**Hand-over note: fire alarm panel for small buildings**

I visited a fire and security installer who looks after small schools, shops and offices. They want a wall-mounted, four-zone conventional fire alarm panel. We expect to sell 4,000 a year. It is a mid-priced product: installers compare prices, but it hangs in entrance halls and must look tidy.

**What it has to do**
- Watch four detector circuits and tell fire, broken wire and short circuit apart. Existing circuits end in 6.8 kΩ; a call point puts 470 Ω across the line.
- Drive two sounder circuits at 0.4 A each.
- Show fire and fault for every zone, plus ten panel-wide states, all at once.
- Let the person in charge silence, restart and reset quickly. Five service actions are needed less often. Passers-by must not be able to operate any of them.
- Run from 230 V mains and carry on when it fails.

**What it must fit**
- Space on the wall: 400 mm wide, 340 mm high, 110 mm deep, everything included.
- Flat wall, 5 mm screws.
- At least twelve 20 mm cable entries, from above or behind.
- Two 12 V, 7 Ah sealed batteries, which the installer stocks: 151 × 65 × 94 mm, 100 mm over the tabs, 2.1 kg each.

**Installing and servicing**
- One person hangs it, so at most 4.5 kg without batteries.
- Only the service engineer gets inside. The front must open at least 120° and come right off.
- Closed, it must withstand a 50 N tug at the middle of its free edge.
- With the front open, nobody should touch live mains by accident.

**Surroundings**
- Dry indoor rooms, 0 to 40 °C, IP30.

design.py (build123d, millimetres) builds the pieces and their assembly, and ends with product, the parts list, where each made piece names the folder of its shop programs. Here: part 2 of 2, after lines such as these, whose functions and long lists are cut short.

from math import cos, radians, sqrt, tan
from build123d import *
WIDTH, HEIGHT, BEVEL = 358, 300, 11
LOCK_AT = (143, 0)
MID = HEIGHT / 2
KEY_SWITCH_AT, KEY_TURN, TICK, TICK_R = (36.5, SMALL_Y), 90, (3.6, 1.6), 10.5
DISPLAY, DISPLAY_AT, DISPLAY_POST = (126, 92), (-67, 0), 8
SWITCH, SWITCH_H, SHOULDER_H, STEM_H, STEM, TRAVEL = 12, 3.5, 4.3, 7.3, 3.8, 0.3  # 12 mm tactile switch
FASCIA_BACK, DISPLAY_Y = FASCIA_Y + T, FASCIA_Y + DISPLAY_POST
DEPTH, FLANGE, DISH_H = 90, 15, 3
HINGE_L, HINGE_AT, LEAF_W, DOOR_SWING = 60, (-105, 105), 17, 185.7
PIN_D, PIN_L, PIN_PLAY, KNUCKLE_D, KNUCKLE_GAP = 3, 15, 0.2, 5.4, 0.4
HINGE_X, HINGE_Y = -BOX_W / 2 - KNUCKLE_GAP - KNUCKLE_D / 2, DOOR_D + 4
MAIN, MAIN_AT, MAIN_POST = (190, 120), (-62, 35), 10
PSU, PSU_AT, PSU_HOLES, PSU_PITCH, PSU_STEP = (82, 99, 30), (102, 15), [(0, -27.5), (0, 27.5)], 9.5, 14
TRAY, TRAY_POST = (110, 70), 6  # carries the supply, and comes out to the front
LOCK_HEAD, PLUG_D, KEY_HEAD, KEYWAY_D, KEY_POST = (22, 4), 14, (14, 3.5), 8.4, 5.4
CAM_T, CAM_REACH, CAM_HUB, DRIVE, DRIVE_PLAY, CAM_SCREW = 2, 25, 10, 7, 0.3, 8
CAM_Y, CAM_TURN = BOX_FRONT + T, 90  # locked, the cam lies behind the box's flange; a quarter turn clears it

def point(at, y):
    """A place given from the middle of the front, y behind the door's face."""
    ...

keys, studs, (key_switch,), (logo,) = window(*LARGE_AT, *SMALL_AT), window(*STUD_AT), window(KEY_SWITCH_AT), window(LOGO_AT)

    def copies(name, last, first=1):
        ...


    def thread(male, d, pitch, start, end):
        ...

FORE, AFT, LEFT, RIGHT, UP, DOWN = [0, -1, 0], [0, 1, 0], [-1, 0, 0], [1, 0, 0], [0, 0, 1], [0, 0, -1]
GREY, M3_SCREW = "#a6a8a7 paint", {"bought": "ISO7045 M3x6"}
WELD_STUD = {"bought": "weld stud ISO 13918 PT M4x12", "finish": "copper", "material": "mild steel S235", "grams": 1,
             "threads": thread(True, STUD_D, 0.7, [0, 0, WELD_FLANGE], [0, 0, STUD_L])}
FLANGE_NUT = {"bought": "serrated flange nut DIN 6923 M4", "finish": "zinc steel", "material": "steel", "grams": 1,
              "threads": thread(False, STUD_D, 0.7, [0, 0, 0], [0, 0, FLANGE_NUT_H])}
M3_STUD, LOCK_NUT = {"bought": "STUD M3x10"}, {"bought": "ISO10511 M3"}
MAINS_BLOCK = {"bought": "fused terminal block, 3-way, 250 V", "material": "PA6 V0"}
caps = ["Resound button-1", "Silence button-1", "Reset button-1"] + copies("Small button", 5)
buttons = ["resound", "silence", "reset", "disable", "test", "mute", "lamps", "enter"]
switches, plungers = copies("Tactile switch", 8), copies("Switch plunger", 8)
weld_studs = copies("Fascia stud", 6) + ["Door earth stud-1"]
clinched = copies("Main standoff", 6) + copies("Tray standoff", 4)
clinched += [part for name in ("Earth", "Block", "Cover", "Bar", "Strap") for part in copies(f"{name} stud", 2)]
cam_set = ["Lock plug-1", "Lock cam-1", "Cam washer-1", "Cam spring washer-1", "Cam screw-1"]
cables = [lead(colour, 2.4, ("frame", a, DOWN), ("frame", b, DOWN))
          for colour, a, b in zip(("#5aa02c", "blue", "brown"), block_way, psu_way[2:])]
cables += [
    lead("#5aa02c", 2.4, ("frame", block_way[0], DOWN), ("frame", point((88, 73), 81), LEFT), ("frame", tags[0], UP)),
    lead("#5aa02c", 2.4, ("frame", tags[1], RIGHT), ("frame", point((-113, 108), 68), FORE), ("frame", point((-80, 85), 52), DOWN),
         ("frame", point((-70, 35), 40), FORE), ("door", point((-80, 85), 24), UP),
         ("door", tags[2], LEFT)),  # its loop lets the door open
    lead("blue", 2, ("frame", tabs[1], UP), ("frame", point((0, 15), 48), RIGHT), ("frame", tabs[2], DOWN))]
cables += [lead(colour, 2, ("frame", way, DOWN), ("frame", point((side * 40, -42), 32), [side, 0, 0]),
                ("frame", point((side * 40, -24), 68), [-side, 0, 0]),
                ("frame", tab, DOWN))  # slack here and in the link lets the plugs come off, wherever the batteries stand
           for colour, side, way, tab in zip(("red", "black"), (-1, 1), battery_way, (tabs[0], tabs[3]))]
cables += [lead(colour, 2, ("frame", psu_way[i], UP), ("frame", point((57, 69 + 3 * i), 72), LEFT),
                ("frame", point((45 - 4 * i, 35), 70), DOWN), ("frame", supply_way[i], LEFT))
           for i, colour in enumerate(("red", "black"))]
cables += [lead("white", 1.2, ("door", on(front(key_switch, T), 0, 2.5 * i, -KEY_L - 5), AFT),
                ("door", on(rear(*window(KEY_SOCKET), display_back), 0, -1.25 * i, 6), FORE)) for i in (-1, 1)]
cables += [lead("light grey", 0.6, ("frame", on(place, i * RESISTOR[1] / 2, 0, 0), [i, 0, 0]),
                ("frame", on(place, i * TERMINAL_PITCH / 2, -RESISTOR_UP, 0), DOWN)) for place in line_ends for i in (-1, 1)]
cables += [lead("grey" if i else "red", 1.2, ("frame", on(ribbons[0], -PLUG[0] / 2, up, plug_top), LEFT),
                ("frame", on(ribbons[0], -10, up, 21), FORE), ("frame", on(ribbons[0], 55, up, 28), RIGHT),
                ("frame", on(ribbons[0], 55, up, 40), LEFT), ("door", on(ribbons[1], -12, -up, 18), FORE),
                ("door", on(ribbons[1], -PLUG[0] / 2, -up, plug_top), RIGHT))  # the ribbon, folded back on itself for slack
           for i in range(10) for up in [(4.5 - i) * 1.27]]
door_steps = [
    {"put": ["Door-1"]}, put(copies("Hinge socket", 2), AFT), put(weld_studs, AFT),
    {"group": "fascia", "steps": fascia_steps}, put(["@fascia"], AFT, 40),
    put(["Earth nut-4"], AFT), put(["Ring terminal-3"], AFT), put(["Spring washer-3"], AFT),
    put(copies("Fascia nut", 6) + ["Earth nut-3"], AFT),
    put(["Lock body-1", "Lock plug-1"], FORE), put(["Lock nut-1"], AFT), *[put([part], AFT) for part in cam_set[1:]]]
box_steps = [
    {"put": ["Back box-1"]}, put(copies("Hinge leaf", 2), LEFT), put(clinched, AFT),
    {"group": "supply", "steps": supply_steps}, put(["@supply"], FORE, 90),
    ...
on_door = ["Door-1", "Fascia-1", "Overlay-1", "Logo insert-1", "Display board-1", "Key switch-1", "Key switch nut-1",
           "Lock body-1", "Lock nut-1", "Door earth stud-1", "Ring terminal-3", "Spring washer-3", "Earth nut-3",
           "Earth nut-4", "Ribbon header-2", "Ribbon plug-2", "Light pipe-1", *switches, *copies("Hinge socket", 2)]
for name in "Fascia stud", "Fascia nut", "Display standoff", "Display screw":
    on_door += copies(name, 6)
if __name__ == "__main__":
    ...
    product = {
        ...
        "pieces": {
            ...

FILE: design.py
            "Cam washer": {"bought": "large washer DIN 9021 M4", "finish": "zinc steel", "material": "steel", "grams": 1},
            "Cam spring washer": {"bought": "DIN137 M4"}, "Cam screw": {"bought": f"ISO7045 M4x{CAM_SCREW}"},
            "Power supply": {"bought": "enclosed power supply 230 V, set to 28.6 V, 1.8 A 52 W", "finish": "aluminium",
                             "material": "aluminium", "grams": 230,
                             "threads": [thread(False, 3, 0.5, [*at, 0], [*at, 5])[0] for at in PSU_HOLES]},
            "Mains block": {**MAINS_BLOCK, "finish": "white plastic", "grams": 22},
            "Fuse carrier": {**MAINS_BLOCK, "finish": "black plastic", "grams": 3},
            "Mains fuse": {"bought": "cartridge fuse 5x20 T1.6 A 250 V", "finish": "nickel", "material": "ceramic", "grams": 1},
            "Earth bar": {"bought": "brass earth terminal bar 6.5 x 9, 10 ways", "finish": "brass", "material": "brass", "grams": 42},
            "Battery": {"bought": "sealed lead-acid battery 12 V 7 Ah", "finish": "black plastic", "material": "ABS", "grams": 2100},
            "Ribbon header": {"bought": "IDC box header 2x5, 2.54 mm", "finish": "black plastic", "material": "PBT-GF30", "grams": 2},
            "Ribbon plug": {"bought": "IDC ribbon plug 2x5, 2.54 mm", "finish": "grey plastic", "material": "PBT-GF30", "grams": 2},
            "Line end resistor": {"bought": "resistor 6k8 0.5 W, axial", "finish": "#d9c08a plastic", "material": "ceramic", "grams": 0.2},
            "Ring terminal": {"bought": "crimp ring terminal M4, 1.5 mm2", "finish": "tin", "material": "copper", "grams": 1},
            "Fascia stud": WELD_STUD, "Door earth stud": WELD_STUD, "Fascia nut": FLANGE_NUT,
            "Earth stud": {"bought": "STUD M4x12"}, "Spring washer": {"bought": "DIN137 M4"}, "Earth nut": {"bought": "ISO4032 M4"},
            "Block stud": M3_STUD, "Cover stud": M3_STUD, "Strap stud": M3_STUD, "Bar stud": {"bought": "STUD M3x15"},
            "Block nut": LOCK_NUT, "Cover nut": LOCK_NUT, "Bar nut": LOCK_NUT, "Strap nut": LOCK_NUT,
            "Tray standoff": {"bought": f"STANDOFF M3x{TRAY_POST}"}, "Supply screw": {"bought": "ISO7045 M3x5"},
            "Display standoff": {"bought": f"STANDOFF M3x{DISPLAY_POST}"}, "Main standoff": {"bought": f"STANDOFF M3x{MAIN_POST}"},
            "Door buffer": {"bought": "self-adhesive round pad of soft EPDM foam, 12 mm thick when free", "finish": "black foam", "material": "foam",
                            "grams": 0.2},
            "Display screw": M3_SCREW, "Main screw": M3_SCREW, "Tray screw": M3_SCREW},
        "bodies": {"frame": ["Back box-1"], "door": on_door, "lock": cam_set, "key": ["Key switch plug-1"],
                   **{name: [cap, stem] for name, cap, stem in zip(buttons, caps, plungers)}},
        "joins": [
            # Studs and standoffs are clinched in before coating: the sheet flows into a groove under a toothed head
            *[[part, "Back box-1", "press"] for part in clinched],
            *[[part, "Fascia-1", "press"] for part in copies("Display standoff", 6)],
            *[[part, "Back box-1", "glue"] for part in copies("Door buffer", 2)],
            *[[part, "Back box-1", "rests"] for part in copies("Battery", 2)],
            *[[part, "Door-1", "weld"] for part in weld_studs],  # capacitor discharge
            *[[part, "Back box-1", "weld"] for part in copies("Hinge leaf", 2)],  # two spots a flag, in a jig
            *[[part, "Door-1", "weld"] for part in copies("Hinge socket", 2)],
            *[[part, "Fascia-1", "glue"] for part in ("Overlay-1", "Logo insert-1", "Light pipe-1")],
            *[[part, "Display board-1", "solder"] for part in switches + ["Ribbon header-2"]],
            ["Ribbon header-1", "Main board-1", "solder"], ["Mains fuse-1", "Fuse carrier-1", "snap"],
            # Plugs and fuse carrier are held by their spring contacts, and pull out by hand
            *[[f"Ribbon plug-{i}", f"Ribbon header-{i}", "press"] for i in (1, 2)], ["Fuse carrier-1", "Mains block-1", "press"],
            *[[cap, stem, "press"] for cap, stem in zip(caps, plungers)]],
        "joints": [  # lock and key switch are turned by their keys, which aren't drawn
            {"name": "door", "type": "hinge", "on": "frame", "moves": "door", "at": [HINGE_X, HINGE_Y, MID], "axis": DOWN,
             "range": [0, DOOR_SWING], "after": {"lock": CAM_TURN}, "holds_by": ["Lock cam-1", "Back box-1"]},
            {"name": "lock", "type": "hinge", "on": "door", "moves": "lock", "at": point(LOCK_AT, 0), "axis": AFT,
             "range": [0, CAM_TURN], "holds_by": ["Lock plug-1", "Lock body-1"]},
            {"name": "key", "type": "hinge", "on": "door", "moves": "key", "at": point(key_switch, 0), "axis": AFT,
             "range": [0, KEY_TURN], "holds_by": ["Key switch plug-1", "Key switch-1"]},
            *[{"name": name, "type": "slide", "on": "door", "moves": name, "at": point(at, DISPLAY_Y), "axis": AFT,
               "range": [0, TRAVEL]} for name, at in zip(buttons, keys)]],
        "stops": [{"joint": "door", "at": DOOR_SWING, "between": ["Door-1", "Back box-1"]},
                  *[{"joint": name, "at": TRAVEL, "between": [stem, body]} for name, stem, body in zip(buttons, plungers, switches)]],
        "cables": cables,
        # The batteries travel apart and go in on site. The door is dropped on its pins open and unlocked, plugged in and swung shut
        "order": [*box_steps, {"group": "door", "steps": door_steps},
                  {"put": ["@door"], "turn": {"at": [HINGE_X, HINGE_Y, MID], "axis": DOWN, "angle": 90},
                   "path": [[0, 0, PIN_L + 2], [-60, 0, 0]]}],
        "show": [
            {"move": {"lock": CAM_TURN}, "seconds": 0.5}, {"move": {"door": 120}, "seconds": 1.2},
            {"move": {"door": 0}, "seconds": 1}, {"move": {"lock": 0}, "seconds": 0.5},
            {"light": True, "seconds": 0.8}, {"move": {"key": KEY_TURN}, "seconds": 0.6},
            *[{"move": {name: to}, "seconds": 0.25} for name in ("silence", "reset") for to in (TRAVEL, 0)],
            {"light": False, "seconds": 0.4}],
        "stands": False,
        "mounted": ["Back box-1"],
        "spec": {"size": [WIDTH / 2 - HINGE_X + KNUCKLE_D / 2, DEPTH + LOCK_HEAD[1], HEIGHT], "volts": 230, "watts": 52, "ip": 30},
    }
